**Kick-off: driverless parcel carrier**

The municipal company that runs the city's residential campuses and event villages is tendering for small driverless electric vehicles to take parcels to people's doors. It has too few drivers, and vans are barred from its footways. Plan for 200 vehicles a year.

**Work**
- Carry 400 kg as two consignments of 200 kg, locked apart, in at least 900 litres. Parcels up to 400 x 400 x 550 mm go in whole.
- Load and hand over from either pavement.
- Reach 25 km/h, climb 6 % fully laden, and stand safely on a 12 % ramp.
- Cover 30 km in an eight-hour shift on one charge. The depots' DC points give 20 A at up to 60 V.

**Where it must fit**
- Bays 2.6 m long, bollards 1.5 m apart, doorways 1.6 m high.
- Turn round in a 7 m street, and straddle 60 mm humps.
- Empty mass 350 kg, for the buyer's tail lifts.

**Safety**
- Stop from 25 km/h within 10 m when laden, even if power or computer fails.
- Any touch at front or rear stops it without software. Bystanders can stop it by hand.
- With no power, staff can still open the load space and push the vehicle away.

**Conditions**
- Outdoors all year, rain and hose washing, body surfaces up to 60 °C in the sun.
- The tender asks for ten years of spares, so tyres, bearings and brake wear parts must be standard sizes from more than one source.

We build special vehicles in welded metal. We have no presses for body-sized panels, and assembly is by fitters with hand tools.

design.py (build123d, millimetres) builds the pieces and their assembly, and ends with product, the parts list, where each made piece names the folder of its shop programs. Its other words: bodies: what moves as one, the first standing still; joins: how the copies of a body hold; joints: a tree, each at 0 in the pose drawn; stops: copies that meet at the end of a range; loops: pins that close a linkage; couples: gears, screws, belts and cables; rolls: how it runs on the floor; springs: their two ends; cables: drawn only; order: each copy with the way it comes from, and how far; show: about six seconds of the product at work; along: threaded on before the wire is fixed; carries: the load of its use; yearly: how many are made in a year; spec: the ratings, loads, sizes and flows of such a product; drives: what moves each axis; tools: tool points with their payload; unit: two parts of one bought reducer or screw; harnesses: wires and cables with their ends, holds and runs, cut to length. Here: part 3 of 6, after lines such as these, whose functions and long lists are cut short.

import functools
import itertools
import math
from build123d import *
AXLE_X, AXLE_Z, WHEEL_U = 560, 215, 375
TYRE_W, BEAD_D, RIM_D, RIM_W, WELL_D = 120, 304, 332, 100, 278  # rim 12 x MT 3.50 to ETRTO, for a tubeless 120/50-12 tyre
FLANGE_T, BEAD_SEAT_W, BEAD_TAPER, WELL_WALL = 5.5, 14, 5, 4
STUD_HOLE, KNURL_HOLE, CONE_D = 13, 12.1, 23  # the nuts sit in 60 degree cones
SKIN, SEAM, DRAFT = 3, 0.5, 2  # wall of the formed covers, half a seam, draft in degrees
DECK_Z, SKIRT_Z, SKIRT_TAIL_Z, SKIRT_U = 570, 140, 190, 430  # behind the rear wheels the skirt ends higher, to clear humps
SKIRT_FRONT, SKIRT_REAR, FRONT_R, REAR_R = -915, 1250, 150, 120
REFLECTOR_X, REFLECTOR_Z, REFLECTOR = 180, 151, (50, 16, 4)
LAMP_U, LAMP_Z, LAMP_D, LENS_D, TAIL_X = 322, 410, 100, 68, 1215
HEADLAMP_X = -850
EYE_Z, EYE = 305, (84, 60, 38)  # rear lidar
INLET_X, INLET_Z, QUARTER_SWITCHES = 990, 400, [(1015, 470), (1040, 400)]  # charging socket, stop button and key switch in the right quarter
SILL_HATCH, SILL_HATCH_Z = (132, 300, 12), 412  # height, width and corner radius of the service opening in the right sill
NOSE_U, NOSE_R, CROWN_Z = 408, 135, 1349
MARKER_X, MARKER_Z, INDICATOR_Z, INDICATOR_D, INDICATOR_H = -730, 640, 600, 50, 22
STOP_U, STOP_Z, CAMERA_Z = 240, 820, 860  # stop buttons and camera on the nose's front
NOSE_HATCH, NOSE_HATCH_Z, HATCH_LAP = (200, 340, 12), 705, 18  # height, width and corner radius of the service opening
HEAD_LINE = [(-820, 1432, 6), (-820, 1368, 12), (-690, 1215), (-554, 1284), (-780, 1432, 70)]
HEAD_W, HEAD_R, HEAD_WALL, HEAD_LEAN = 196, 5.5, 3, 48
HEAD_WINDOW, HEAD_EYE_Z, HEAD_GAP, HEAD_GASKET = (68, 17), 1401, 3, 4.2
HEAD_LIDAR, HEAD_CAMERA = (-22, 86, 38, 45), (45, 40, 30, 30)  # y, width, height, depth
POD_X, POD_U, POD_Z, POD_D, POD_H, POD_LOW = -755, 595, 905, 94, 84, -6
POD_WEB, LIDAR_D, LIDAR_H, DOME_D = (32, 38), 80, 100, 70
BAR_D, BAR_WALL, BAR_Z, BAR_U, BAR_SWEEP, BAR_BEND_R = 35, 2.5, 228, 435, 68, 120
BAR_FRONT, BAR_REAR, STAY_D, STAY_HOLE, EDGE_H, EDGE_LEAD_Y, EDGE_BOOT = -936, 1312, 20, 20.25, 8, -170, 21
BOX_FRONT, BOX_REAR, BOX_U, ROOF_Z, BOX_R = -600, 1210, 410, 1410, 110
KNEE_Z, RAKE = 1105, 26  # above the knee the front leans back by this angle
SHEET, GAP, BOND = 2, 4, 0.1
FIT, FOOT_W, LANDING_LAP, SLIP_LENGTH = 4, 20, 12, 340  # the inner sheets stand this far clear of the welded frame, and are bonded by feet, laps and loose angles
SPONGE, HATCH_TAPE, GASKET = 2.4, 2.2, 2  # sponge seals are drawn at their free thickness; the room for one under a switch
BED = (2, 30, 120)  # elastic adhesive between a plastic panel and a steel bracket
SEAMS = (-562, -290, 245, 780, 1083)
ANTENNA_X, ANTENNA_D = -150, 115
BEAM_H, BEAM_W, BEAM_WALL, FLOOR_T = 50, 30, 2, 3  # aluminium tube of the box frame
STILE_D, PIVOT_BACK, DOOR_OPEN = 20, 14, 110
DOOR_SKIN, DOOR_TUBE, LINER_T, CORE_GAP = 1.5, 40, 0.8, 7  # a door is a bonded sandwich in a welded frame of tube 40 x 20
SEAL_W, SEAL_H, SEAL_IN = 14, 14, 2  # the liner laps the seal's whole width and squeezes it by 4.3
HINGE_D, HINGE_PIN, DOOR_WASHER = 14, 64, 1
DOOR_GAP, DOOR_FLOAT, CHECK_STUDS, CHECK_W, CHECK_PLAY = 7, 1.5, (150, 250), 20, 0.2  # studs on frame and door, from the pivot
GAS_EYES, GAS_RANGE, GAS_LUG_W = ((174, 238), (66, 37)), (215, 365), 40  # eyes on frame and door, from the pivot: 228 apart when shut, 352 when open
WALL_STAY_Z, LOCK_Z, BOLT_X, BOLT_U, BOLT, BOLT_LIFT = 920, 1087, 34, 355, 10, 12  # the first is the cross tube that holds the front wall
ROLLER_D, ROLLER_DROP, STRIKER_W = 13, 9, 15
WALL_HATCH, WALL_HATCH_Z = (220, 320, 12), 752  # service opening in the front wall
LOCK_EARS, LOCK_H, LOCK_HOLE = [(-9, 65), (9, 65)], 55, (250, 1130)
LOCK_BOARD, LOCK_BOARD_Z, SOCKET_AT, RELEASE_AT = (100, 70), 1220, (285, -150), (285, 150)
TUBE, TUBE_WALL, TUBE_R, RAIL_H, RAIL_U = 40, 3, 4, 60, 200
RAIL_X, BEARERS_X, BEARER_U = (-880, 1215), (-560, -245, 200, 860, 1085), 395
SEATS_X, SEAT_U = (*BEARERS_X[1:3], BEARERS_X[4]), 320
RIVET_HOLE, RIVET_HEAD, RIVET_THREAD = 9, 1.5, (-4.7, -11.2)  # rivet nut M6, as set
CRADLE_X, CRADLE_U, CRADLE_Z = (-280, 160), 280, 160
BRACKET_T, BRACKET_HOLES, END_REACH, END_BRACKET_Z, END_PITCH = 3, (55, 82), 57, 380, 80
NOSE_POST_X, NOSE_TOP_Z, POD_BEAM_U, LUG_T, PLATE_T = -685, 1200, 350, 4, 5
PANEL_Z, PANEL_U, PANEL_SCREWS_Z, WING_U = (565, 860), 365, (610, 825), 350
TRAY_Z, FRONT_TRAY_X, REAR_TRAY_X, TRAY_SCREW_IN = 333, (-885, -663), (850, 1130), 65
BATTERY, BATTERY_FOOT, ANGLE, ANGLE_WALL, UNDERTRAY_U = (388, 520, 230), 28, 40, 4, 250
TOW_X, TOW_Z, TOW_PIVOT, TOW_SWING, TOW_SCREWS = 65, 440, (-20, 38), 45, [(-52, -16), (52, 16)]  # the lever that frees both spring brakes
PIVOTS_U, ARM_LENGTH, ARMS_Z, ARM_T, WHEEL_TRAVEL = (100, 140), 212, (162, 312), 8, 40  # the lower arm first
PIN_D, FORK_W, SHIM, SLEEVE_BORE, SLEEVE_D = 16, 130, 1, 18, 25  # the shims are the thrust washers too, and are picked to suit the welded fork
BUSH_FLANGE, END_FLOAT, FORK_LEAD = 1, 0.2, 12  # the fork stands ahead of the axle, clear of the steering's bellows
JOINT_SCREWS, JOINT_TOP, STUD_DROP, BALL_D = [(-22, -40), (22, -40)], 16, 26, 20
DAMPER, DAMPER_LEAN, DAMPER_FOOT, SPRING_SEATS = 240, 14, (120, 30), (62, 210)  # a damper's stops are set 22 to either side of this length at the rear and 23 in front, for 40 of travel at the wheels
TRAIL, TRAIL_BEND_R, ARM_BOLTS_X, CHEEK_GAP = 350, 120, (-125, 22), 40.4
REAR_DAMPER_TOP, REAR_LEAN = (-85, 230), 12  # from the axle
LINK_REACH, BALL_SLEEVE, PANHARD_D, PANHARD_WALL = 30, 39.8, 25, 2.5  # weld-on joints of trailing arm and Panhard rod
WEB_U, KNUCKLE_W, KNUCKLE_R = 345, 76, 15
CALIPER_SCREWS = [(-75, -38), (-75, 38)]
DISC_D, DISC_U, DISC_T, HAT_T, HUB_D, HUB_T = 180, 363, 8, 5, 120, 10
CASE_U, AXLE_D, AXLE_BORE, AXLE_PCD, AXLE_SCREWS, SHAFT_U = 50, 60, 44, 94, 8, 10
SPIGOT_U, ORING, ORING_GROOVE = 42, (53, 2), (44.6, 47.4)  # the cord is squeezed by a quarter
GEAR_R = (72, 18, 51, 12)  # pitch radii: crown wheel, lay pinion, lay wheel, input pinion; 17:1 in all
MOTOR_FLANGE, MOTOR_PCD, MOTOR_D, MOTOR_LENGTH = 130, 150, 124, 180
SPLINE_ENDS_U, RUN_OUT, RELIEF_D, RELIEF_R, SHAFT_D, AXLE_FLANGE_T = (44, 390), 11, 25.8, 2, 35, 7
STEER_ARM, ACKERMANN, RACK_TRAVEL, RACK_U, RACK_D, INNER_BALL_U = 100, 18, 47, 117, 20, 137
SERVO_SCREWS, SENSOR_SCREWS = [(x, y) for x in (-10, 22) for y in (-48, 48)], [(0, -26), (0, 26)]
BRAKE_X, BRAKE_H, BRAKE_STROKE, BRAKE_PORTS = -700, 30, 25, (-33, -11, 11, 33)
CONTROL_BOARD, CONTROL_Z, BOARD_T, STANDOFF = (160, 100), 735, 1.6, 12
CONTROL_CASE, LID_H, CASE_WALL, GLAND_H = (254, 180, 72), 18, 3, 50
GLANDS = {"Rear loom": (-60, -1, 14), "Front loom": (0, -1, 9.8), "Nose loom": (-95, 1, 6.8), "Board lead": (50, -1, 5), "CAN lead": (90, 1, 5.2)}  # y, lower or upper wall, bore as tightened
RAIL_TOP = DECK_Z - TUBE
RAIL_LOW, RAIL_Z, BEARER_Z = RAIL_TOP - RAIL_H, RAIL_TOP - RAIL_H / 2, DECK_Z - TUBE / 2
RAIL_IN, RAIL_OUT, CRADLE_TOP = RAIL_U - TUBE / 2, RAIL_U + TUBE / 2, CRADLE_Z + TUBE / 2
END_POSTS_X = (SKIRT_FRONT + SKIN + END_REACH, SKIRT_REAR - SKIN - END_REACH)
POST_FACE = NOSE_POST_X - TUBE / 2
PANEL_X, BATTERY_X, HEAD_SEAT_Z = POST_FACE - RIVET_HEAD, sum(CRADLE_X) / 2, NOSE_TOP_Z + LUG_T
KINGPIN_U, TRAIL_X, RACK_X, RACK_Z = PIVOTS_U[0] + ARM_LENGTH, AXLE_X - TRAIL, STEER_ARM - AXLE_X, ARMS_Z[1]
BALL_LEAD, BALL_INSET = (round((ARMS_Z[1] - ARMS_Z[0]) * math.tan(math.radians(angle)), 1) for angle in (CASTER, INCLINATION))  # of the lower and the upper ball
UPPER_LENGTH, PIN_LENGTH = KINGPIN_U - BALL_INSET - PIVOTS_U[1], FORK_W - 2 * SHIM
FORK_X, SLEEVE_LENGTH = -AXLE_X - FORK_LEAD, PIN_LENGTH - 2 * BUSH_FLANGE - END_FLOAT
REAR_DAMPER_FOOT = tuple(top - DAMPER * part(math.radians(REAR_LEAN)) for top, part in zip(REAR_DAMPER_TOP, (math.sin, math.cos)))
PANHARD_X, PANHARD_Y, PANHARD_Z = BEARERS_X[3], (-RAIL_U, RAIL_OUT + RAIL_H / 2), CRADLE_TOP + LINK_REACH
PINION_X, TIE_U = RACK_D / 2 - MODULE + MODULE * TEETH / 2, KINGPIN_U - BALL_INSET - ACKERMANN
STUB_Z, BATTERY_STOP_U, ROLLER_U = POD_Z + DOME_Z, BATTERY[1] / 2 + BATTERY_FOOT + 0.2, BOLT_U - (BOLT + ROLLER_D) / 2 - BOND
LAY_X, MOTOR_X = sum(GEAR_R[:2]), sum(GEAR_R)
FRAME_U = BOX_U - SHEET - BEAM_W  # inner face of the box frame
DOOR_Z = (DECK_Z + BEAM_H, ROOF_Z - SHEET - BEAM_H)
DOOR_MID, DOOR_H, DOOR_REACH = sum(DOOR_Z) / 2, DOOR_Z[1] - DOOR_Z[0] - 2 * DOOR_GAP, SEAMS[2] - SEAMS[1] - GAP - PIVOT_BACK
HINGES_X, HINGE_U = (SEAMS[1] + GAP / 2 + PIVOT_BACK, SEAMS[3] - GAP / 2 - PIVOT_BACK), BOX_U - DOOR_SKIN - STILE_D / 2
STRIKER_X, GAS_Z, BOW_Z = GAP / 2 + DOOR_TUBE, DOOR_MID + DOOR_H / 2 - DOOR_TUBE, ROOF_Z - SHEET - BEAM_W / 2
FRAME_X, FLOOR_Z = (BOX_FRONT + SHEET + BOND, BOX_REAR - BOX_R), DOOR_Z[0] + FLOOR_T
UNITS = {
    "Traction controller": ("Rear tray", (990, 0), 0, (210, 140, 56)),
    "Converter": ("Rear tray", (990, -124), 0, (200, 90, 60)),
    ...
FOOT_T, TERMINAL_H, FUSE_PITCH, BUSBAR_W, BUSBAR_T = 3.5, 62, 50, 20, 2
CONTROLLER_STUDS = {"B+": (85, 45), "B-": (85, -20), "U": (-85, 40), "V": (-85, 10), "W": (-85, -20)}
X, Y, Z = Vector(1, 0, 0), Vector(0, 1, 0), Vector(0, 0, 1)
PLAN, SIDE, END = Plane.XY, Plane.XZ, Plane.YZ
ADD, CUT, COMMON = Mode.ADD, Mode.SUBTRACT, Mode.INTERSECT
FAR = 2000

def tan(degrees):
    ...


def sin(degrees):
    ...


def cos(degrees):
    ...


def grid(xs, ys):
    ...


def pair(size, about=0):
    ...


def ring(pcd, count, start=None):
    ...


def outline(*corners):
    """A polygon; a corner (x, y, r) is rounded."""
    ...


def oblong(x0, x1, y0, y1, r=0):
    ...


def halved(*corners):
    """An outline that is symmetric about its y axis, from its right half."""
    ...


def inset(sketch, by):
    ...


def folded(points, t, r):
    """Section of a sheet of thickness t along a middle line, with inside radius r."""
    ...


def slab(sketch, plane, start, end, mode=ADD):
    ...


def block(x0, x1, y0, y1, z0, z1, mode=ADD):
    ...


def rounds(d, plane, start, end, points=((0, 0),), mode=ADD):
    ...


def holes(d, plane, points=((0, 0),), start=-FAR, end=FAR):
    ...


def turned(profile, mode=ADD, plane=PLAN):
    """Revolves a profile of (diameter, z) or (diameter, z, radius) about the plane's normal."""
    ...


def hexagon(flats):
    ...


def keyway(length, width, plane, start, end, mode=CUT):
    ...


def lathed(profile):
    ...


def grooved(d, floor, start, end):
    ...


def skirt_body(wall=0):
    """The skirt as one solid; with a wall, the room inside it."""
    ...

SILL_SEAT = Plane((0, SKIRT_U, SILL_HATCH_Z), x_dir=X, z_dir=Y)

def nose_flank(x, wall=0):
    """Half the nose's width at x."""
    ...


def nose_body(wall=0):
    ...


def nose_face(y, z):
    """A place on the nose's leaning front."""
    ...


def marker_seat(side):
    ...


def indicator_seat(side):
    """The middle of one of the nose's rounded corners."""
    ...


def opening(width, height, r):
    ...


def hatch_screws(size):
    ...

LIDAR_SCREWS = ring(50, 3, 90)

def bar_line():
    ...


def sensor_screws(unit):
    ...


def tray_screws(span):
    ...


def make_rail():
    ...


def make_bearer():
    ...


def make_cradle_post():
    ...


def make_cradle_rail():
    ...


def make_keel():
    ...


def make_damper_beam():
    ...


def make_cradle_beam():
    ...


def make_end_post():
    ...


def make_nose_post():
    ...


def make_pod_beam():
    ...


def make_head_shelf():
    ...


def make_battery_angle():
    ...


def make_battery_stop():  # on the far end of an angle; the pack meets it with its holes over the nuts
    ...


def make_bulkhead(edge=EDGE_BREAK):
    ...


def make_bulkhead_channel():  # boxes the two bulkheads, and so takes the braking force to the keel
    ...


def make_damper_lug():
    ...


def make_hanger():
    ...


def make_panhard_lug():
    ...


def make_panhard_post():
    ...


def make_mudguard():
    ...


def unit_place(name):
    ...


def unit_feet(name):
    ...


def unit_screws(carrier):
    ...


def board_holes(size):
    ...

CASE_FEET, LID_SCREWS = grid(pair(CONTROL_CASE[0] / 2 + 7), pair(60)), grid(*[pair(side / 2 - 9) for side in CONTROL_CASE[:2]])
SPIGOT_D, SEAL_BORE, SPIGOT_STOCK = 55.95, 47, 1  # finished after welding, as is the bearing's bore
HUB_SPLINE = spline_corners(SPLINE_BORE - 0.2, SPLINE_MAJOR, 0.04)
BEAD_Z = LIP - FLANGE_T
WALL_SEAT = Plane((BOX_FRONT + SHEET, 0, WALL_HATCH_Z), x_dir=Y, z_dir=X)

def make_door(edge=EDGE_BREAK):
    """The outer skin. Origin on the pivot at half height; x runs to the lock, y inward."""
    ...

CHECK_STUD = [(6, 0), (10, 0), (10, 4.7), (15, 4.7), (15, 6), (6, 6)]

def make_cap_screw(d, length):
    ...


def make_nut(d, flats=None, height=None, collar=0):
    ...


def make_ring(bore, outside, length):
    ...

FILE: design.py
def make_inner_ring(size):
    bore, inner, _, width = size
    return lathed([(bore, 0.6), (bore + 1.2, 0), (inner, 0), (inner, width), (bore + 1.2, width), (bore, width - 0.6)])


def make_outer_ring(size):
    _, inner, outside, width = size
    return lathed([(inner + 0.6, 0), (outside - 1.2, 0), (outside, 0.6), (outside, width - 0.6), (outside - 1.2, width), (inner + 0.6, width)])


def make_bush(bore, outside, length, flange, t):
    return lathed([(bore, t - length), (outside, t - length), (outside, 0), (flange, 0), (flange, t), (bore + 1, t), (bore, t - 0.5)])


def make_circlip():
    with BuildPart() as p:
        add(make_ring(54.4, 65, 2))
        block(-4, 4, -FAR, 0, 0, 2, CUT)
    return p.part


def make_key(length, width, height):
    with BuildPart() as p:
        keyway(length, width, PLAN, 0, height, ADD)
    return p.part


SHAFT_SEAL_D = SHAFT_D  # shaft diameter
SHAFT_SEAL_OD = SEAL_BORE  # outer diameter, of the housing's bore
SHAFT_SEAL_W = 7  # width
SHAFT_SEAL_DUST = 0  # dust lips: 0 for type A, 1 for type AS


def make_shaft_seal_seal():
    r, h, w = SHAFT_SEAL_D / 2, (SHAFT_SEAL_OD - SHAFT_SEAL_D) / 2, SHAFT_SEAL_W  # h is the room between shaft and housing
    ring = [(0.93, 0), (1, 0.1), (1, 0.9), (0.93, 1), (0.76, 1), (0.72, 0.95), (0.72, 0.28)]
    # the lip touches the shaft at 0.72 of the width: steep (45 deg) on the oil side, shallow (25 deg) on the air side
    lip = [(0.3, 0.28), (0.25, 0.42), (0.3, 0.56), (0.3, 0.76), (0.36, 0.8), (0.36, 0.88), (0.3, 0.95), (0.23, 0.95), (0, 0.72), (0.205, 0.28), (0.22, 0)]
    with BuildPart() as seal:
        with BuildSketch(Plane.XZ):
            with BuildLine():
                Polyline(*[(r + a * h, b * w) for a, b in ring], *[(r + a * w, b * w) for a, b in lip], close=True)
            make_face()
            with Locations((r + 0.34 * w, 0.66 * w)):
                Circle(0.07 * w)  # the garter spring, in its groove, a little to the air side of the edge
            if SHAFT_SEAL_DUST:
                with BuildLine():
                    Polyline(*[(r + a * w, b * w) for a, b in [(0.25, 0.02), (0.25, 0.2), (0, 0.1), (0, 0.04)]], close=True)
                make_face()
        revolve(axis=Axis.Z)
    return seal.part


def make_grommet():
    return lathed([(14, 2), (25, 2, 0.8), (25, 0), (20, 0), (20, -SHEET), (22, -SHEET), (19, -SHEET - 3), (14, -SHEET - 3)])


SPRING_PIN_D, SPRING_PIN_WALL, SPRING_PIN_SLOT = 6, 1.2, 0.72  # ISO 8752, as fitted


def make_spring_pin():
    with BuildPart() as p:
        rounds(SPRING_PIN_D, PLAN, -BEAM_W, 0)
        chamfer(p.edges().filter_by(GeomType.CIRCLE), SPRING_PIN_WALL / 2)
        holes(SPRING_PIN_D - 2 * SPRING_PIN_WALL, PLAN)
        block(*pair(SPRING_PIN_SLOT / 2), -SPRING_PIN_D, 0, -BEAM_W, 0, CUT)
    return p.part


def make_check_pin():
    (_, _), (shoulder, _), (_, neck), (head, _), (_, top), _ = CHECK_STUD
    with BuildPart() as p:
        turned([(0, RIVET_HEAD - 12), (6, RIVET_HEAD - 12), (6, RIVET_HEAD), (shoulder, RIVET_HEAD), (shoulder, neck), (head, neck), (head, top), (0, top)])
        slab(hexagon(4), PLAN, top - 3, top, CUT)
    return p.part


def make_wall_rivet():
    with BuildPart() as p:
        with BuildSketch(SIDE):
            with BuildLine():
                Polyline((0, 3), (0, -SHEET / 2), (2.5, -SHEET / 2), (2.5, 0), (4.4, 0))
                TangentArc((0, 3), (4.4, 0), tangent=(1, 0))
            make_face()
        revolve(axis=Axis.Z)
        mirror(about=PLAN.offset(-SHEET / 2))
    return p.part


def make_tyre():
    """Its wired beads are 1 under the seat, and the air presses them against the flanges."""
    d, heel, half = 2 * AXLE_Z, BEAD_D - 1, TYRE_W / 2
    wall = [(d - 20, half - 10, 22), (RIM_D + 20, half - 7), (RIM_D + 2, BEAD_Z - 8), (heel - 24 * tan(BEAD_TAPER), BEAD_Z - 12), (heel, BEAD_Z, 3),
            (RIM_D - 2, BEAD_Z), (RIM_D + 18, half + 1, 12), (d, half - 2, 30)]
    with BuildPart() as p:
        turned(wall + [(c[0], -c[1], *c[2:]) for c in reversed(wall)])
        for z in (-22, 0, 22):  # tread grooves
            turned([(d - 10, z - 2), (d + 2, z - 3), (d + 2, z + 3), (d - 10, z + 2)], CUT)
    return p.part


def make_valve():
    """Its stem is bent along y, out through a window of the wheel and clear of the caliper."""
    back = -WELL_WALL - 0.1
    with BuildPart() as p:
        turned([(0, back - 3), (16, back - 3), (16, back), (11.5, back), (11.5, 0.3), (14, 0.3), (9, 7), (9, 15.5, 2), (0, 15.5)])
        rounds(7.7, SIDE, -28, 0, [(0, 11)])
    return p.part


def make_wheel_stud():  # its knurl is 12.3 over the teeth and drawn as fitted
    return lathed([(0, -42), (10.4, -42), (12, -41), (12, -HUB_T - 1), (KNURL_HOLE + 0.04, -HUB_T), (KNURL_HOLE + 0.04, 0), (18, 0), (18, 4, 1.5), (0, 4)])


def make_wheel_nut():
    with BuildPart() as p:
        slab(hexagon(21), PLAN, 1, 12)
        turned([(0, -7), (CONE_D - 14 * tan(30), -7), (CONE_D, 0), (CONE_D, 2), (0, 2)])
        holes(12, PLAN)
    return p.part


def ball_seat():
    Sphere(BALL_D / 2 + 0.05, mode=CUT)


def make_ball_joint():
    with BuildPart() as p:
        turned([(0, -5), (32, -5), (36, -2), (36, 14), (26, 18), (0, 18)])
        slab(halved((33, -52, 8), (33, -28, 8), (16, 0)), PLAN, ARM_T / 2, JOINT_TOP)
        ball_seat()
        holes(10, PLAN, JOINT_SCREWS)
    return p.part


def make_ball_stud():
    with BuildPart() as p:
        Sphere(BALL_D / 2)
        turned([(0, 0), (11, 0), (11, 8 - STUD_DROP), (19, 3 - STUD_DROP), (19, -STUD_DROP), (12, -STUD_DROP), (12, -STUD_DROP - 24), (0, -STUD_DROP - 24)])
        slab(hexagon(5), PLAN, -STUD_DROP - 24, -STUD_DROP - 18, CUT)  # a key holds it against its nut
    return p.part


def make_tie_rod_end():
    with BuildPart() as p:
        turned([(0, -5), (26, -5), (29, -2), (29, 11), (22, 15), (0, 15)])
        rounds(18, SIDE, 11, 50)
        ball_seat()
        holes(12, SIDE, start=17)
    return p.part


def make_inner_joint():
    back = RACK_U - INNER_BALL_U
    with BuildPart() as p:
        turned([(0, back - 16), (12, back - 16), (12, back), (28, back), (28, 2), (25, 4), (0, 4)])
        ball_seat()
    return p.part


TIE_LENGTH = TIE_U - INNER_BALL_U - 24


def make_tie_rod():
    with BuildPart() as p:
        Sphere(BALL_D / 2)
        turned([(0, 0), (10, 0), (10, 18), (12, 22), (12, TIE_LENGTH), (0, TIE_LENGTH)])
    return p.part


DAMPER_BALL, LINK_BALL = (22, 15, 10.1), (30, 18, 12.1)  # ball, sleeve, bore


def make_eye_ball(ball, sleeve, bore):
    with BuildPart() as p:
        Sphere(ball / 2, rotation=(0, 90, 0))
        rounds(sleeve, END, *pair(BALL_SLEEVE / 2))
        holes(bore, END)
    return p.part


def spherical_eye(ball, z=0):
    rounds(ball + 10, END, *pair(0.28 * ball), [(0, z)])
    with Locations((0, 0, z)):
        Sphere(ball / 2 + 0.05, rotation=(0, 90, 0), mode=CUT)


def make_link_eye():
    with BuildPart() as p:
        turned([(0, 16), (22, 16), (28, 22), (28, LINK_REACH), (0, LINK_REACH)])
        spherical_eye(LINK_BALL[0])
    return p.part


def damper_eye(z, spherical):
    if spherical:
        return spherical_eye(DAMPER_BALL[0], z)
    rounds(28, END, -12, 12, [(0, z)])
    rounds(16, END, *pair(TUBE / 2 - 0.2), [(0, z)])
    holes(10.1, END, [(0, z)])


def make_damper_body(spherical=False):
    seat = SPRING_SEATS[0]
    with BuildPart() as p:
        turned([(0, 10), (20, 10), (34, 22), (34, seat - 8), (58, seat - 6), (58, seat), (34, seat), (34, 160), (12.1, 160), (12.1, 70), (0, 70)])
        damper_eye(0, spherical)
    return p.part


def make_damper_rod(spherical=False):
    seat = SPRING_SEATS[1]
    with BuildPart() as p:
        turned([(0, 105), (12, 105), (12, seat - 18), (26, seat - 18), (34, seat), (58, seat), (58, seat + 4), (20, seat + 8), (18, DAMPER - 10), (0, DAMPER - 10)])
        damper_eye(DAMPER, spherical)
    return p.part


def make_damper_spring(wire):
    coils, length = 8, SPRING_SEATS[1] - SPRING_SEATS[0]
    with BuildPart() as p:
        with BuildLine() as coil:
            Helix((length - wire) / coils, length - wire, 24, center=(0, 0, wire / 2))
        with BuildSketch(Plane(coil.line @ 0, z_dir=coil.line % 0)):
            Circle(wire / 2)
        sweep(is_frenet=True)
    return p.part


def make_caliper(length, reach):
    """On the wheel's axis, like the disc."""
    with BuildPart() as p:
        slab(oblong(-reach, -67, *pair(length / 2), 14), PLAN, WEB_U + 1, DISC_U + 28)
        slab(oblong(-83, -67, *pair(CALIPER_SCREWS[1][1])), PLAN, WEB_U + 1, WEB_U + 14)
        rounds(20, PLAN, WEB_U, WEB_U + 14, CALIPER_SCREWS)
        rounds(14, PLAN, WEB_U - 8, WEB_U + 1, [(-90, 0)])  # brake port M10 x 1
        holes(DISC_D + 4, PLAN, start=DISC_U - 0.25, end=DISC_U + DISC_T + 0.25)
        holes(8, PLAN, CALIPER_SCREWS, end=WEB_U + 14)
    return p.part


def make_gear_case():
    """On the axle's axis; z runs to the motor's side."""
    wall = CASE_U - 14
    with BuildPart() as p:
        slab(outline((10, -78), (MOTOR_X + 45, -50, 45), (MOTOR_X + 45, 50, 45), (10, 78)), PLAN, *pair(wall))
        rounds(2 * GEAR_R[0] + 16, PLAN, *pair(wall))
        rounds(AXLE_PCD + 22, PLAN, *pair(CASE_U))
        with PolarLocations(0, 8, 22.5):  # ribs
            Box(GEAR_R[0] + 6, 5, 2 * CASE_U - 8, align=(Align.MIN, Align.CENTER, Align.CENTER))
        slab(oblong(*pair(MOTOR_FLANGE / 2, MOTOR_X), *pair(MOTOR_FLANGE / 2), 12), PLAN, wall - 2, CASE_U)
        rounds(12, SIDE, 55, 88, [(LAY_X, 0)])  # breather
        rounds(22, END, -87, -75)  # filler plug
        for x, r in ((0, GEAR_R[0]), (LAY_X, GEAR_R[2]), (MOTOR_X, GEAR_R[3] + 2)):
            holes(2 * r + 4, PLAN, [(x, 0)], -30, 30)
        holes(40.1, PLAN)
        holes(17.1, PLAN, [(LAY_X, 0)], -33.1, 33.1)
        holes(2 * GEAR_R[3] + 0.1, PLAN, [(MOTOR_X, 0)], -33.1, 33.1)
        holes(23.1, PLAN, [(MOTOR_X, 0)], start=0)
        holes(80, PLAN, [(MOTOR_X, 0)], start=CASE_U - 4)
        holes(8, PLAN, [(MOTOR_X + x, y) for x, y in ring(MOTOR_PCD, 4)], start=wall - 2)
        for side in pair(1):
            holes(56, PLAN, [(0, 0)], *sorted((side * (SPIGOT_U - 1), side * FAR)))
            holes(8, PLAN, ring(AXLE_PCD, AXLE_SCREWS), *sorted((side * (CASE_U - 19), side * FAR)))
    return p.part


def make_differential():
    return lathed([(40.1, -29), (2 * GEAR_R[0] - 0.4, -29), (2 * GEAR_R[0] - 0.4, -4), (76, -4), (76, 18), (60, 29), (40.1, 29)])


def make_side_gear():
    with BuildPart() as p:
        rounds(40, PLAN, SHAFT_U - 2, CASE_U - 6)
        slab(outline(*HUB_SPLINE), PLAN, 0, FAR, CUT)
    return p.part


def make_lay_gear():
    small, large = 2 * GEAR_R[1] - 0.4, 2 * GEAR_R[2] - 0.4
    return lathed([(0, -33), (17, -33), (17, -29), (small, -29), (small, 2), (large, 2), (large, 24), (17, 24), (17, 33), (0, 33)])


def make_input_pinion():
    with BuildPart() as p:
        turned([(0, -33), (2 * GEAR_R[3], -33), (2 * GEAR_R[3], 33), (23, 33), (23, CASE_U - 6), (0, CASE_U - 6)])
        slab(hexagon(16), PLAN, 18, FAR, CUT)  # spline
    return p.part


def make_motor_stator():
    with BuildPart() as p:
        slab(oblong(*pair(MOTOR_FLANGE / 2), *pair(MOTOR_FLANGE / 2), 12), PLAN, 0, 10)
        turned([(0, -3), (79.9, -3), (79.9, 0), (MOTOR_D, 0), (MOTOR_D, MOTOR_LENGTH), (0, MOTOR_LENGTH)])
        slab(oblong(-36, 36, 22, 100, 6), SIDE, 40, MOTOR_D / 2 + 26)  # terminal box
        turned([(0, -3), (20.1, -3), (20.1, 24), (71, 24), (71, MOTOR_LENGTH - 24), (20.1, MOTOR_LENGTH - 24), (20.1, MOTOR_LENGTH), (0, MOTOR_LENGTH)], CUT)
        holes(9, PLAN, ring(MOTOR_PCD, 4))
    return p.part


def make_motor_rotor():
    with BuildPart() as p:
        turned([(0, -5), (20, -5), (20, 24.1), (70, 24.1), (70, MOTOR_LENGTH - 24.1), (20, MOTOR_LENGTH - 24.1), (20, MOTOR_LENGTH + 30), (0, MOTOR_LENGTH + 30)])
        slab(hexagon(15.95), PLAN, -30, -5)
    return p.part


def make_parking_brake():
    return lathed([(20.1, 0), (120, 0), (120, 14), (112, 14), (112, 22), (120, 22), (120, 50), (112, 54), (0, 54), (0, 32), (20.1, 32)])


def make_steering_servo():
    """Worm gearbox with its motor; the origin is on the pinion's axis, on the housing."""
    with BuildPart() as p:
        slab(oblong(-32, 32, -56, 56, 8), PLAN, 0, 8)
        turned([(0, -8), (39.9, -8), (39.9, 0), (62, 0), (62, 56), (54, 60), (0, 60)])
        rounds(34, END, -30, 42, [(22, 36)])
        turned([(0, 40), (66, 40), (66, 126), (60, 130), (0, 130)], plane=Plane((0, 22, 36), x_dir=Y, z_dir=X))
        block(70, 128, -6, 50, 55, 80)  # its controller
        holes(34.1, PLAN, start=3.9, end=44)
        holes(28, PLAN, end=44)
        holes(6.6, PLAN, SERVO_SCREWS, end=8)
    return p.part


def make_worm_wheel():
    with BuildPart() as p:
        turned([(14, 4), (34, 4), (34, 43.9), (14, 43.9)])
        block(0, 9.3, -2.5, 2.5, 0, FAR, CUT)
    return p.part


def make_angle_sensor():
    with BuildPart() as p:
        keyway(64, 16, Plane((0, 0, 0), x_dir=Y, z_dir=Z), -3, 0, ADD)
        rounds(38, PLAN, -16, 0)
        holes(4.5, PLAN, SENSOR_SCREWS)
    return p.part


def unit_studs(name):
    return {"Traction controller": list(CONTROLLER_STUDS.values()), "Main fuse": grid(pair(FUSE_PITCH / 2), [0]), "Contactor": grid(pair(FUSE_PITCH / 2), [0])}.get(name, [])

def make_unit(name):
    """A cased unit on its foot plate."""
    length, width, height = UNITS[name][3]
    with BuildPart() as p:
        slab(oblong(*pair(length / 2 + 14), *pair(width / 2), 4), PLAN, 0, FOOT_T)
        slab(oblong(*pair(length / 2), *pair(width / 2), 6), PLAN, 0, height)
        holes(5.5, PLAN, unit_feet(name))
        if name in ("Computer", "Converter", "Traction controller"):  # cooling fins
            with Locations((0, 0, height)), GridLocations(10, 0, int(length / 10) - (2 if name == "Computer" else 10), 1):
                Box(6, width, 24, mode=CUT)
        if unit_studs(name):
            rounds(18, PLAN, height, TERMINAL_H, unit_studs(name))
            rounds(8, PLAN, TERMINAL_H, TERMINAL_H + 14, unit_studs(name))
        if name == "Brake servo":
            rounds(56, END, *pair(length / 2 - 4), [(0, height + 22)])  # motor over the ball screw
            rounds(36, END, -length / 2 - 18, -length / 2, [(0, BRAKE_H)])  # fail-safe spring and its holding magnet
            holes(16.1, END, [(0, BRAKE_H)], start=-20)
        if name == "Master cylinder":
            slab(oblong(-45, 45, 4, width / 2, 8), PLAN, height, height + 50)  # reservoir
            rounds(22, PLAN, height + 50, height + 60, [(0, 17)])
            rounds(14, PLAN, height, height + 6, grid(BRAKE_PORTS, [-16]))  # ports M10 x 1
            holes(19.05, END, [(0, BRAKE_H)], end=BRAKE_STROKE + 1)
    return p.part


def make_pushrod():
    reach = UNITS["Master cylinder"][1][1] - UNITS["Brake servo"][1][1]
    return lathed([(0, -19.9 - reach), (16, -19.9 - reach), (16, -60), (8, -60), (8, -48), (0, -48)])


def make_brake_piston():
    return lathed([(0, -45), (8, -45), (8, -60), (19, -60), (19, 0), (0, 0)])


BATTERY_FEET = grid(pair((CRADLE_X[1] - CRADLE_X[0] - TUBE - ANGLE) / 2 - 2), pair(BATTERY[1] / 2 + 15))


def make_battery():
    length, width, height = BATTERY
    with BuildPart() as p:
        slab(oblong(*pair(length / 2), *pair(width / 2 + BATTERY_FOOT), 6), PLAN, 0, BRACKET_T)
        slab(oblong(*pair(length / 2), *pair(width / 2), 10), PLAN, 0, height)
        slab(folded([(-70, -width / 2), (-70, -width / 2 - 30), (70, -width / 2 - 30), (70, -width / 2)], 6, 8), PLAN, 130, 150)  # handle
        isolator = Plane((0, width / 2, height - 42), x_dir=X, z_dir=Y)
        rounds(60, isolator, 0, 14)
        keyway(56, 14, isolator, 14, 36, ADD)
        holes(9, PLAN, BATTERY_FEET)
    return p.part


def panel_stem(d=20):
    rounds(d, PLAN, -16, 0)


def make_lamp_body():
    with BuildPart() as p:
        turned([(0, 0), (LAMP_D, 0), (LAMP_D, 33, 6), (LENS_D, 33), (LENS_D, 25), (0, 25)])
        panel_stem()
    return p.part


def make_lamp_lens():
    return lathed([(0, 25), (LENS_D, 25), (LENS_D, 34), (LENS_D / 2, 39, 40), (0, 39)])


def make_marker():
    with BuildPart() as p:
        keyway(56, 26, Plane((0, 0, 0), x_dir=Y, z_dir=Z), 0, 10, ADD)
        fillet(p.edges().group_by(Axis.Z)[-1], 6)
        panel_stem()
    return p.part


def make_indicator():
    """Its rubber foot follows the nose's corner."""
    with BuildPart() as p:
        turned([(0, -SKIN), (INDICATOR_D, -SKIN), (INDICATOR_D, INDICATOR_H, 4), (INDICATOR_D - 12, INDICATOR_H), (INDICATOR_D - 12, INDICATOR_H - 5), (0, INDICATOR_H - 5)])
        holes(2 * NOSE_R, END, [(0, -NOSE_R)])
        rounds(20, PLAN, -16, 1)
    return p.part


def make_indicator_lens():
    return lathed([(0, INDICATOR_H - 5), (INDICATOR_D - 12, INDICATOR_H - 5), (INDICATOR_D - 12, INDICATOR_H, 2), (0, INDICATOR_H)])


def make_rear_lidar():
    width, height, depth = EYE
    with BuildPart() as p:
        slab(oblong(*pair(width / 2), *pair(height / 2), 12), PLAN, 0, depth)
        fillet(p.edges().group_by(Axis.Z)[-1], 6)
        slab(oblong(-30, 30, -16, 16, 6), PLAN, depth - 1, depth, CUT)
        panel_stem()
    return p.part


def make_front_camera():
    with BuildPart() as p:
        turned([(0, 0), (38, 0), (34, 12), (18, 12), (12, 16), (0, 16)])
        panel_stem()
    return p.part


def make_antenna():
    with BuildPart() as p:
        turned([(0, 0), (ANTENNA_D, 0), (ANTENNA_D, 5), (ANTENNA_D - 30, 14, 20), (0, 14)])
        panel_stem()
    return p.part


def make_box_socket():
    with BuildPart() as p:
        slab(hexagon(26), PLAN, 0, 10)
        panel_stem()
    return p.part


def make_charging_socket():
    with BuildPart() as p:
        turned([(0, 0), (34, 0), (34, 4), (28, 4), (28, 16, 3), (0, 16)])
        panel_stem()
    return p.part


def make_stop_button():
    return lathed([(0, -42), (20, -42), (20, -16), (22, -16), (22, 0), (29.5, 0), (29.5, 11), (18, 11), (18, 20), (40, 20), (40, 34, 8), (0, 34)])


def make_pod_lidar():
    d, top = LIDAR_D, LIDAR_H
    with BuildPart() as p:
        turned([(0, 0), (d, 0), (d, 46), (d - 4, 46), (d - 4, top - 16), (d + 4, top - 16), (d + 4, top, 4), (0, top)])
        holes(4, PLAN, LIDAR_SCREWS, end=8)
    return p.part


def make_dome_camera():
    return lathed([(0, 8), (0, -46), (DOME_D, -46, 24), (DOME_D, 8)])


def make_set_screw():  # ISO 4026 M4 x 12
    with BuildPart() as p:
        turned([(0, -12), (3.1, -12), (4, -11.5), (4, 0), (0, 0)])
        slab(hexagon(2), PLAN, -4.7, 0, CUT)
    return p.part


def make_head_sensor(unit):
    y, width, height, depth = unit
    with BuildPart() as p:
        slab(oblong(*pair(width / 2, y), *pair(height / 2), 3), PLAN, 0, depth)
        if unit == HEAD_CAMERA:
            rounds(16, PLAN, -LUG_T - 1, 0, [(y, 0)])
        else:
            slab(oblong(*pair(31, y), *pair(11), 4), PLAN, -LUG_T, 0)
        holes(3, PLAN, sensor_screws(unit), end=7)
    return p.part


def make_contact_edge():
    with BuildPart() as p:
        with BuildLine() as path:
            FilletPolyline(bar_line(), radius=BAR_BEND_R)
        with BuildSketch(Plane(path.line @ 0, x_dir=(path.line % 0).cross(Z), z_dir=path.line % 0)):
            add(outline((8, -12), (BAR_D / 2 + EDGE_H, -12, 8), (BAR_D / 2 + EDGE_H, 12, 8), (8, 12)))
            Circle(BAR_D / 2, mode=CUT)
        sweep()
        rounds(7.8, END, -EDGE_BOOT, BAR_D / 2 + 1, [(EDGE_LEAD_Y, 0)])  # a moulded boot takes its lead through the bar
    return p.part


def make_bar_plug():
    bore = BAR_D - 2 * BAR_WALL
    ribs = [point for z in (-12, -9, -6, -3) for point in grooved(bore - 2.4, bore + 0.1, z, z + 0.9)]  # as they lie in the tube
    return lathed([(0, -14), (bore - 2.4, -14), *ribs, (bore - 2.4, 0), (BAR_D, 0), (BAR_D, 8, 6), (0, 8)])


def make_lock_case():
    with BuildPart() as p:
        slab(oblong(0, BOLT_X + 10, -17, 17, 3), PLAN, 0, LOCK_H)
        block(0, BRACKET_T, -17, 17, 0, LOCK_H + 18)
        block(*pair(BOLT / 2 + 0.1, BOLT_X - SHEET / 2), *pair(BOLT / 2 + 0.1), 0, 30 + BOLT_LIFT, CUT)
        holes(4.5, END, LOCK_EARS)
    return p.part


def make_lock_bolt():
    """Its bevel faces outward, along y, so that the door slams shut."""
    half = BOLT / 2
    with BuildPart() as p:
        slab(outline((-half, 30), (-half, -BOLT_LIFT), (1.5 - half, -BOLT_LIFT), (half, -2), (half, 30)), END, *pair(half))
    return p.part


def make_door_seal():
    with BuildPart() as p:
        for less, mode in ((0, ADD), (SEAL_W, CUT)):
            edge = oblong(STILE_D / 2 + less, DOOR_REACH - SEAL_IN - less, *pair(DOOR_H / 2 - SEAL_IN - less), 4)
            slab(edge, SIDE, FRAME_U - HINGE_U, FRAME_U - HINGE_U + SEAL_H, mode)
    return p.part


def make_door_core():
    with BuildPart() as p:
        block(STILE_D / 2 + 2, DOOR_REACH - DOOR_TUBE - CORE_GAP, *pair(STILE_D / 2), *pair(DOOR_H / 2 - DOOR_TUBE - CORE_GAP))
    return p.part


GAS_LENGTH, GAS_TAB, GAS_EYE_T = math.dist(*GAS_EYES), 20, 4.4


def gas_spring_eye(x, way):
    keyway(GAS_TAB + 14, 18, Plane((x + way * (GAS_TAB / 2 - 2), 0, 0)), *pair(GAS_EYE_T / 2), ADD)
    holes(10.1, PLAN, [(x, 0)])


def make_gas_spring_tube():
    with BuildPart() as p:
        rounds(15, END, GAS_TAB, GAS_RANGE[0] - GAS_TAB - 7)
        gas_spring_eye(0, 1)
        holes(6.1, END, start=GAS_TAB + 2)
    return p.part


def make_gas_spring_rod():
    with BuildPart() as p:
        rounds(6, END, GAS_LENGTH - GAS_RANGE[0] + GAS_TAB + 2, GAS_LENGTH - GAS_TAB)
        gas_spring_eye(GAS_LENGTH, -1)
    return p.part


def make_roller_stud():
    with BuildPart() as p:
        turned([(0, -13), (5, -13), (5, 0), (10, 0), *grooved(10, 7, 2.9, 12.1), (10, 12.6), (0, 12.6)])
        slab(hexagon(3), PLAN, 9, 13, CUT)
    return p.part


RELEASE_GRIP, RELEASE_THREAD, RELEASE_LENGTH = SHEET + BEAM_W, 12, 40


def make_release_barrel():
    end = -RELEASE_GRIP - RELEASE_THREAD
    with BuildPart() as p:
        turned([(0, end), (20, end), (20, 0), (27, 0), (23, 3), (0, 3)])
        block(-1, 1, -4, 4, -20, 3, CUT)  # keyhole
    return p.part


def make_cable_release():
    """The drum of the four cables; it screws onto the barrel as its nut."""
    return lathed([(0, RELEASE_THREAD + 3), (20, RELEASE_THREAD + 3), (20, 0), (36, 0), (36, RELEASE_LENGTH, 3), (0, RELEASE_LENGTH)])


TOW_BODY, TOW_CABLE_Z = 80, 14


def make_tow_base():
    """On its plate; x runs forward, z outward. A cable leaves each end."""
    with BuildPart() as p:
        slab(oblong(*pair(62), *pair(25), 5), PLAN, 0, BRACKET_T)
        slab(oblong(*pair(TOW_BODY / 2), 0, TOW_PIVOT[1] + 12, 2), SIDE, *pair(12))
        block(*pair(FAR), *pair(8.2), TOW_PIVOT[1] - 12, FAR, CUT)
        rounds(8, SIDE, *pair(12), [TOW_PIVOT])
        holes(6.6, PLAN, TOW_SCREWS)
    return p.part


def make_tow_lever():
    x, z = TOW_PIVOT
    with BuildPart() as p:
        keyway(220, 20, Plane((x + 100, 0, z), x_dir=X, z_dir=Y), *pair(8), ADD)
        holes(8.1, SIDE, [TOW_PIVOT])
    return p.part


def make_reflector():
    with BuildPart() as p:
        keyway(*REFLECTOR[:2], PLAN, 0, REFLECTOR[2], ADD)
        fillet(p.edges().group_by(Axis.Z)[-1], 2)
    return p.part


def make_hatch_seal():
    height, width, r = NOSE_HATCH
    with BuildPart() as p:
        slab(opening(height + 22, width + 22, r + 11), PLAN, -HATCH_TAPE, 0)
        slab(opening(height + 2, width + 2, r + 1), PLAN, -HATCH_TAPE, 0, CUT)
    return p.part


def make_bond_bed():
    with BuildPart() as p:
        block(-BED[0], 0, *pair(BED[1] / 2), *pair(BED[2] / 2))
    return p.part


def make_terminal_cap():
    """It grips the end of its stud; the lug or busbar leaves along x."""
    with BuildPart() as p:
        turned([(26, -5.5), (29, -5.5), (29, 19, 3), (0, 19), (0, 14), (7.9, 14), (7.9, 10.2), (13, 10.2), (13, 17), (26, 17)])
        block(7, FAR, *pair(BUSBAR_W / 2 + 0.5), -6, 10, CUT)
    return p.part


def gland_seat(name):
    y, wall, _ = GLANDS[name]
    return Plane((y, wall * CONTROL_CASE[1] / 2, GLAND_H), x_dir=X, z_dir=wall * Y)


def case_shell(start, end, room):
    plan = oblong(*pair(CONTROL_CASE[0] / 2), *pair(CONTROL_CASE[1] / 2), 8)
    slab(plan, PLAN, start, end)
    slab(inset(plan, CASE_WALL), PLAN, *room, CUT)
    rounds(14, PLAN, start, end, LID_SCREWS)


def make_control_case():
    with BuildPart() as p:
        slab(oblong(*pair(CONTROL_CASE[0] / 2 + 14), *pair(72), 4), PLAN, 0, FOOT_T)
        case_shell(0, CONTROL_CASE[2], (FOOT_T, FAR))
        rounds(7, PLAN, 0, STANDOFF, board_holes(CONTROL_BOARD))
        holes(3, PLAN, board_holes(CONTROL_BOARD), start=STANDOFF - 7)
        holes(4, PLAN, LID_SCREWS, start=CONTROL_CASE[2] - 10)
        holes(5.5, PLAN, CASE_FEET)
        for name in GLANDS:
            holes(20.5, gland_seat(name), start=-2 * CASE_WALL)
    return p.part


def make_control_lid():  # without the seal in its rim
    top = CONTROL_CASE[2] + LID_H
    with BuildPart() as p:
        case_shell(CONTROL_CASE[2], top, (0, top - CASE_WALL))
        holes(4.5, PLAN, LID_SCREWS)
    return p.part


def make_gland(bore):
    with BuildPart() as p:
        slab(hexagon(24), PLAN, 0, 4)
        turned([(0, -9), (20, -9), (20, 7), (25, 7), (25, 26, 4), (0, 26)])
        holes(bore, PLAN)
    return p.part


def make_case_stud():  # its flush head isn't drawn
    return lathed([(0, -BRACKET_T), (5.04, -BRACKET_T), (5.04, 0), (5, 0), (5, 12), (0, 12)])


def make_key_switch():
    with BuildPart() as p:
        turned([(0, -42), (20, -42), (20, -16), (22, -16), (22, 0), (29.5, 0), (29.5, 9, 2), (0, 9)])
        block(-4, 4, -1, 1, -10, 9, CUT)  # keyhole
    return p.part


# ---- Where things stand; of a pair the left comes first, and of the wheels the front

def place(at, way=Z, along=None):
    return Plane(at, x_dir=along or (Y if abs(Vector(way).X) > 0.9 else X), z_dir=way).location


def both(x, u, z, way=Y, along=X):
    """A left and a right place; way and along are given for the right one."""
    way, along = Vector(way), Vector(along)
    return [place((x, s * u, z), Vector(way.X, s * way.Y, way.Z), Vector(along.X, s * along.Y, along.Z)) for s in pair(1)]


def turnabout(x, u, z):
    return [Pos(x, -u, z) * Rot(0, 0, 180), Pos(x, u, z)]


def on(places, *offsets):
    return [a * b for a in places for b in offsets]


def up(z, points=((0, 0),), flip=False):
    return [Pos(x, y, z) * Rot(180 * flip, 0, 0) for x, y in points]


def ends(z):
    return up(-z, flip=True) + up(z)


def copies(piece, places):
    return [at * piece for at in places]


HUBS = both(-AXLE_X, 0, AXLE_Z) + both(AXLE_X, 0, AXLE_Z)
WHEELS = [hub * Rot(0, 0, spin) for hub, spin in zip(HUBS, (22, 22, 45, 45))]
ARMS = [at for u, z in zip(PIVOTS_U, ARMS_Z) for at in turnabout(-AXLE_X, u, z)]
PIVOTS = [Pos(-FORK_LEAD, 0, 0) * arm * END.location for arm in ARMS]
BALLS = turnabout(-AXLE_X - BALL_LEAD, KINGPIN_U, ARMS_Z[0]) + on(ARMS[2:], Pos(0, UPPER_LENGTH, 0))
TIE_ENDS, TIE_RODS = turnabout(RACK_X, TIE_U, RACK_Z), both(RACK_X, INNER_BALL_U, RACK_Z)
LINKS = [place((TRAIL_X, 0, CRADLE_Z), X)] + [place((PANHARD_X, y, PANHARD_Z), -y * Y) for y in PANHARD_Y]  # the arm's nose, then the ends of the Panhard rod
LINK_BOLTS, ARM_BOLTS = on(LINKS, END.location), [at for x in ARM_BOLTS_X for at in both(AXLE_X + x, RAIL_U, CRADLE_Z)]
DAMPERS = (both(-AXLE_X, PIVOTS_U[0] + DAMPER_FOOT[0], ARMS_Z[0] + DAMPER_FOOT[1], (0, -sin(DAMPER_LEAN), cos(DAMPER_LEAN)))
           + both(AXLE_X + REAR_DAMPER_FOOT[0], RAIL_U, AXLE_Z + REAR_DAMPER_FOOT[1], (sin(REAR_LEAN), 0, cos(REAR_LEAN)), Y))
DAMPER_EYES = on(DAMPERS, END.location) + on(DAMPERS, Pos(0, 0, DAMPER) * END.location)
FORKS = [(CHEEK_GAP if k in (2, 3) else TUBE) / 2 + LUG_T for k in range(len(DAMPER_EYES))]  # half the width over each fork
GEAR, PINION = Pos(RACK_X, 0, RACK_Z), Pos(RACK_X + PINION_X, 0, RACK_Z)
GEAR_CASE = place((AXLE_X, 0, AXLE_Z), Y)
MOTOR = GEAR_CASE * Pos(MOTOR_X, 0, CASE_U)
PISTON = unit_place("Master cylinder") * Pos(0, 0, BRAKE_H) * END.location
PACK = Pos(BATTERY_X, 0, CRADLE_TOP + ANGLE_WALL)
BARS = [Pos(BAR_FRONT, 0, BAR_Z) * Rot(0, 0, 180), Pos(BAR_REAR, 0, BAR_Z)]
SILLS = [Location(), Rot(0, 0, 180)]
SKIRT_BRACKETS = [place((x + s * (TUBE / 2 + RIVET_HEAD), s * (SKIRT_U - SKIN - BOND), BEARER_Z), Z, s * Y) for s in pair(1) for x in BEARERS_X[1:]]
END_BRACKETS = [place((x + e * (END_REACH - BOND), s * (RAIL_OUT + RIVET_HEAD), END_BRACKET_Z), e * s * Z, e * X) for x, e in zip(END_POSTS_X, pair(1)) for s in pair(1)]
LAMPS = both(HEADLAMP_X, LAMP_U, LAMP_Z, -X, Y) + both(TAIL_X, LAMP_U, LAMP_Z, X, Y)
QUARTER_SEATS = INLET, SIDE_STOP, KEY_SWITCH = [place((x, SKIRT_U + GASKET, z), Y) for x, z in [(INLET_X, INLET_Z), *QUARTER_SWITCHES]]
MARKERS, STOPS = [marker_seat(s).location for s in pair(1)], [nose_face(y, STOP_Z).location for y in pair(STOP_U)] + [SIDE_STOP]
NOSE_BRACKETS = [place((PANEL_X - BRACKET_T, s * WING_U, sum(PANEL_SCREWS_Z) / 2), s * Z) for s in pair(1)]
INDICATORS, TOW = [indicator_seat(s).location for s in pair(1)], place((TOW_X, RAIL_OUT + PLATE_T, TOW_Z), Y, -X)
BEDS = (on(SKIRT_BRACKETS, Pos(0, 24, -130)) + on(END_BRACKETS, Pos(0, 22, 0))
        + on(NOSE_BRACKETS, *[Pos(40 - BRACKET_T / 2, nose_flank(PANEL_X - 1.5 * BRACKET_T + 40, SKIN) - BOND / 2 - WING_U, z) * Rot(0, 0, 90 + DRAFT) for z in pair(61)]))
HATCH = nose_face(0, NOSE_HATCH_Z).location
HATCH_NUTS, WALL_SCREWS = on([HATCH], *up(0, hatch_screws(NOSE_HATCH))), on([WALL_SEAT.location], *up(0, hatch_screws(WALL_HATCH)))
SILL_NUTS = on([SILL_SEAT.location], *up(0, hatch_screws(SILL_HATCH)))
FRONT_EYE, REAR_EYE = nose_face(0, CAMERA_Z).location, place((SKIRT_REAR, 0, EYE_Z), X)
PODS, FACE = turnabout(POD_X, -POD_U, POD_Z)[::-1], place((HEAD_LINE[0][0] + HEAD_WALL + LUG_T, 0, HEAD_EYE_Z), X)
CONTROL_SEAT = place((PANEL_X, 0, CONTROL_Z), X)
CONTROL, GLAND_SEATS = CONTROL_SEAT * Pos(0, 0, STANDOFF), {name: CONTROL_SEAT * gland_seat(name).location for name in GLANDS}
LOCK_CONTROL = place((SEAMS[2] - SHEET / 2 + STANDOFF, 0, LOCK_BOARD_Z), X)
BOARD_FEET = on([CONTROL], *up(0, board_holes(CONTROL_BOARD))) + on([LOCK_CONTROL], *up(0, board_holes(LOCK_BOARD)))
COVER = place((SEAMS[2] + SHEET / 2, 0, 0), X)
CORNERS = [(e, s) for e in pair(1) for s in pair(1)]  # front or rear, left or right
DOORS = [place((HINGES_X[e > 0], s * HINGE_U, DOOR_MID), e * s * Z, -e * X) for e, s in CORNERS]
STILES, DOOR_EDGES = [Pos(0, 0, (DOOR_WASHER - DOOR_FLOAT) / 2) * door for door in DOORS], on(DOORS, *ends(DOOR_H / 2))
DOOR_TOPS = [edge for edge in DOOR_EDGES if edge.position.Z > DOOR_MID]
DOOR_NUTS, CHECK_SEATS = on(DOOR_TOPS, Pos(CHECK_STUDS[1], 0, 0)), on(DOOR_TOPS, *up(DOOR_GAP, [(CHECK_STUDS[0], 0)], True))  # of the checks, on the doors and on the frame
HINGES = [Pos(HINGES_X[e > 0], s * HINGE_U, DOOR_MID) for e, s in CORNERS]
HINGE_NUTS, SPRING_PINS = ([place((HINGES_X[e > 0], s * FRAME_U, z), -s * Y) for e, s in CORNERS] for z in (DOOR_Z[1] + BEAM_H / 2, DECK_Z + BEAM_H / 2))
GAS_SEATS = [Pos(HINGES_X[e > 0] - e * x, s * (HINGE_U - y), GAS_Z) for x, y in GAS_EYES for e, s in CORNERS]  # on the frame, then on the doors
GAS_BRACKETS = [place(seat.position, Z, way) for seat, way in zip(GAS_SEATS, [-e * X for e, _ in CORNERS] + [s * Y for _, s in CORNERS])]
GAS_SPRINGS = [place(a.position + (GAS_EYE_T / 2 + 0.15) * Z, Z, b.position - a.position) for a, b in zip(GAS_SEATS, GAS_SEATS[4:])]
ROLLERS = [place((SEAMS[2] + e * STRIKER_X, s * ROLLER_U, LOCK_Z - ROLLER_DROP), -e * X, s * Y) for e, s in CORNERS]
LOCKS = [place((SEAMS[2] + e * SHEET / 2, s * BOLT_U, LOCK_Z), Z, e * X) for e, s in CORNERS]
SEATS = [Pos(x, y, 0) for x, y in grid(SEATS_X, pair(SEAT_U))]
SLIP_ANGLES = [place((SEAMS[2] + SHEET / 2, s * (FRAME_U - SHEET), LOCK_Z - 50 - SLIP_LENGTH / 2), -s * Z) for s in pair(1)]  # at the partition's edges
RELEASE = place((RELEASE_AT[0], BOX_U, DECK_Z + BEAM_H / 2), Y)
BEAM_U, SKIN_U = FRAME_U + BEAM_W / 2, BOX_U - SHEET / 2
PILLARS_X = (SEAMS[1] - GAP - BEAM_H / 2, SEAMS[3] + GAP + BEAM_H / 2, FRAME_X[1] - BEAM_H / 2)
TERMINALS = [unit_place(name) * Pos(*stud, TERMINAL_H) for name in ("Main fuse", "Contactor", "Traction controller") for stud in unit_studs(name)]
TERMINAL_WAYS = (-X, X, -X, -Y, Y, X, -X, -X, -X)
RIVET_NUTS = {  # by what they hold: the tube and the place of each
    "tray": [(f"Rail-{k}", at) for x in tray_screws(FRONT_TRAY_X) + tray_screws(REAR_TRAY_X) for k, at in enumerate(both(x, RAIL_IN, RAIL_Z, -Y), 1)],
    "panel": [(f"Nose post-{k}", at) for z in PANEL_SCREWS_Z for k, at in enumerate(both(POST_FACE, RAIL_U, z, -X, Y), 1)],
    "undertray": [(f"Cradle beam-{k}", at) for k, x in enumerate(CRADLE_X, 1) for at in both(x, UNDERTRAY_U, CRADLE_Z - TUBE / 2, -Z)],
    "skirt": [(f"Bearer-{k}", place((x + s * TUBE / 2, s * (SKIRT_U - SKIN - back), BEARER_Z), s * X)) for s in pair(1) for k, x in enumerate(BEARERS_X[1:], 2) for back in BRACKET_HOLES],
    "fascia": [(f"End post-{k}", at) for j, x in enumerate(END_POSTS_X) for z in pair(END_PITCH / 2, END_BRACKET_Z) for k, at in enumerate(both(x, RAIL_OUT, z), 2 * j + 1)],
}
RIVETED, RIVET_PLACES = zip(*sum(RIVET_NUTS.values(), []))
CLINCHED = [(carrier, at) for carrier in ("Rear tray", "Front tray", "Equipment panel") for at in on(unit_screws(carrier), *up(-FOOT_T - BRACKET_T, flip=True))]


def into_rivet_nuts(held, t=BRACKET_T):
    return [at * Pos(0, 0, RIVET_HEAD + t) for _, at in RIVET_NUTS[held]]


if __name__ == "__main__":
    screw, nut = functools.cache(make_cap_screw), functools.cache(make_nut)
    door, stud, lugs = make_door(), make_ball_stud(), [Pos(0, 0, z) for z in pair((TUBE + PLATE_T) / 2)]
    brow, outward = nose_body(SKIN).find_intersection_points(Axis((-FAR, 0, KNEE_Z), X))[0]
    hem, facing = skirt_body().find_intersection_points(Axis((0, -FAR, REFLECTOR_Z), Y))[0]
    assembly = Compound(children=[
        *copies(make_rail(), [Pos(0, -RAIL_U, RAIL_Z) * Rot(180, 0, 0), Pos(0, RAIL_U, RAIL_Z)]),  # Rail
        *copies(make_bearer(), [Pos(x, 0, BEARER_Z) for x in BEARERS_X]),  # Bearer
        place((-AXLE_X, -RAIL_IN, RAIL_LOW + TUBE / 2 + TUBE_R), Y) * make_damper_beam(),  # Damper beam
        *copies(make_cradle_post(), up(CRADLE_TOP, grid(CRADLE_X, pair(RAIL_U)))),  # Cradle post
        *copies(make_cradle_beam(), up(CRADLE_Z, grid(CRADLE_X, [0]))),  # Cradle beam
        *copies(make_cradle_rail(), [place((CRADLE_X[0] + TUBE / 2, y, CRADLE_Z), X) for y in (*pair(RAIL_U), 0)]),  # Cradle rail
        place((CRADLE_X[0] - TUBE / 2, 0, CRADLE_Z), -X) * make_keel(),  # Keel
        *copies(make_battery_angle(), [Pos(CRADLE_X[0] + TUBE / 2, 0, CRADLE_TOP), Pos(CRADLE_X[1] - TUBE / 2, 0, CRADLE_TOP) * Rot(0, 0, 180)]),  # Battery angle
        *copies(make_battery_stop(), [place((x, BATTERY_STOP_U, CRADLE_TOP), Y, -X) for x in pair((CRADLE_X[1] - CRADLE_X[0] - TUBE - ANGLE) / 2, BATTERY_X)]),  # Battery stop
        *copies(make_bulkhead(), [place((x, 0, 0), X) for x in pair((FORK_W + PLATE_T) / 2, FORK_X)]),  # Bulkhead
        Pos(FORK_X, 0, 0) * make_bulkhead_channel(),  # Bulkhead channel
        *copies(make_hanger(), on([place(LINKS[0].position, Y, -Z), place(LINKS[1].position, -X)], *lugs)),  # Hanger
        Pos(LINKS[2].position) * make_panhard_post(),  # Panhard post
        *copies(make_panhard_lug(), on([place(LINKS[2].position, X)], *lugs)),  # Panhard lug
        *copies(make_damper_lug(), [place(eye.position, way) * Pos(0, 0, z) for eye, way in zip(DAMPER_EYES[4:], (X, X, -Y, -Y)) for z in pair((TUBE + LUG_T) / 2)]),  # Damper lug
        *copies(make_end_post(), [at for x in END_POSTS_X for at in turnabout(x, RAIL_U, BAR_Z)]),  # End post
        *copies(make_nose_post(), up(RAIL_TOP, grid([NOSE_POST_X], pair(RAIL_U)))),  # Nose post
        Pos(NOSE_POST_X - TUBE, 0, STUB_Z) * make_pod_beam(),  # Pod beam
        Pos(NOSE_POST_X, 0, NOSE_TOP_Z) * make_head_shelf(),  # Head shelf
        *copies(make_mudguard(), [at for x in pair(AXLE_X) for at in turnabout(x, RAIL_OUT, AXLE_Z)]),  # Mudguard
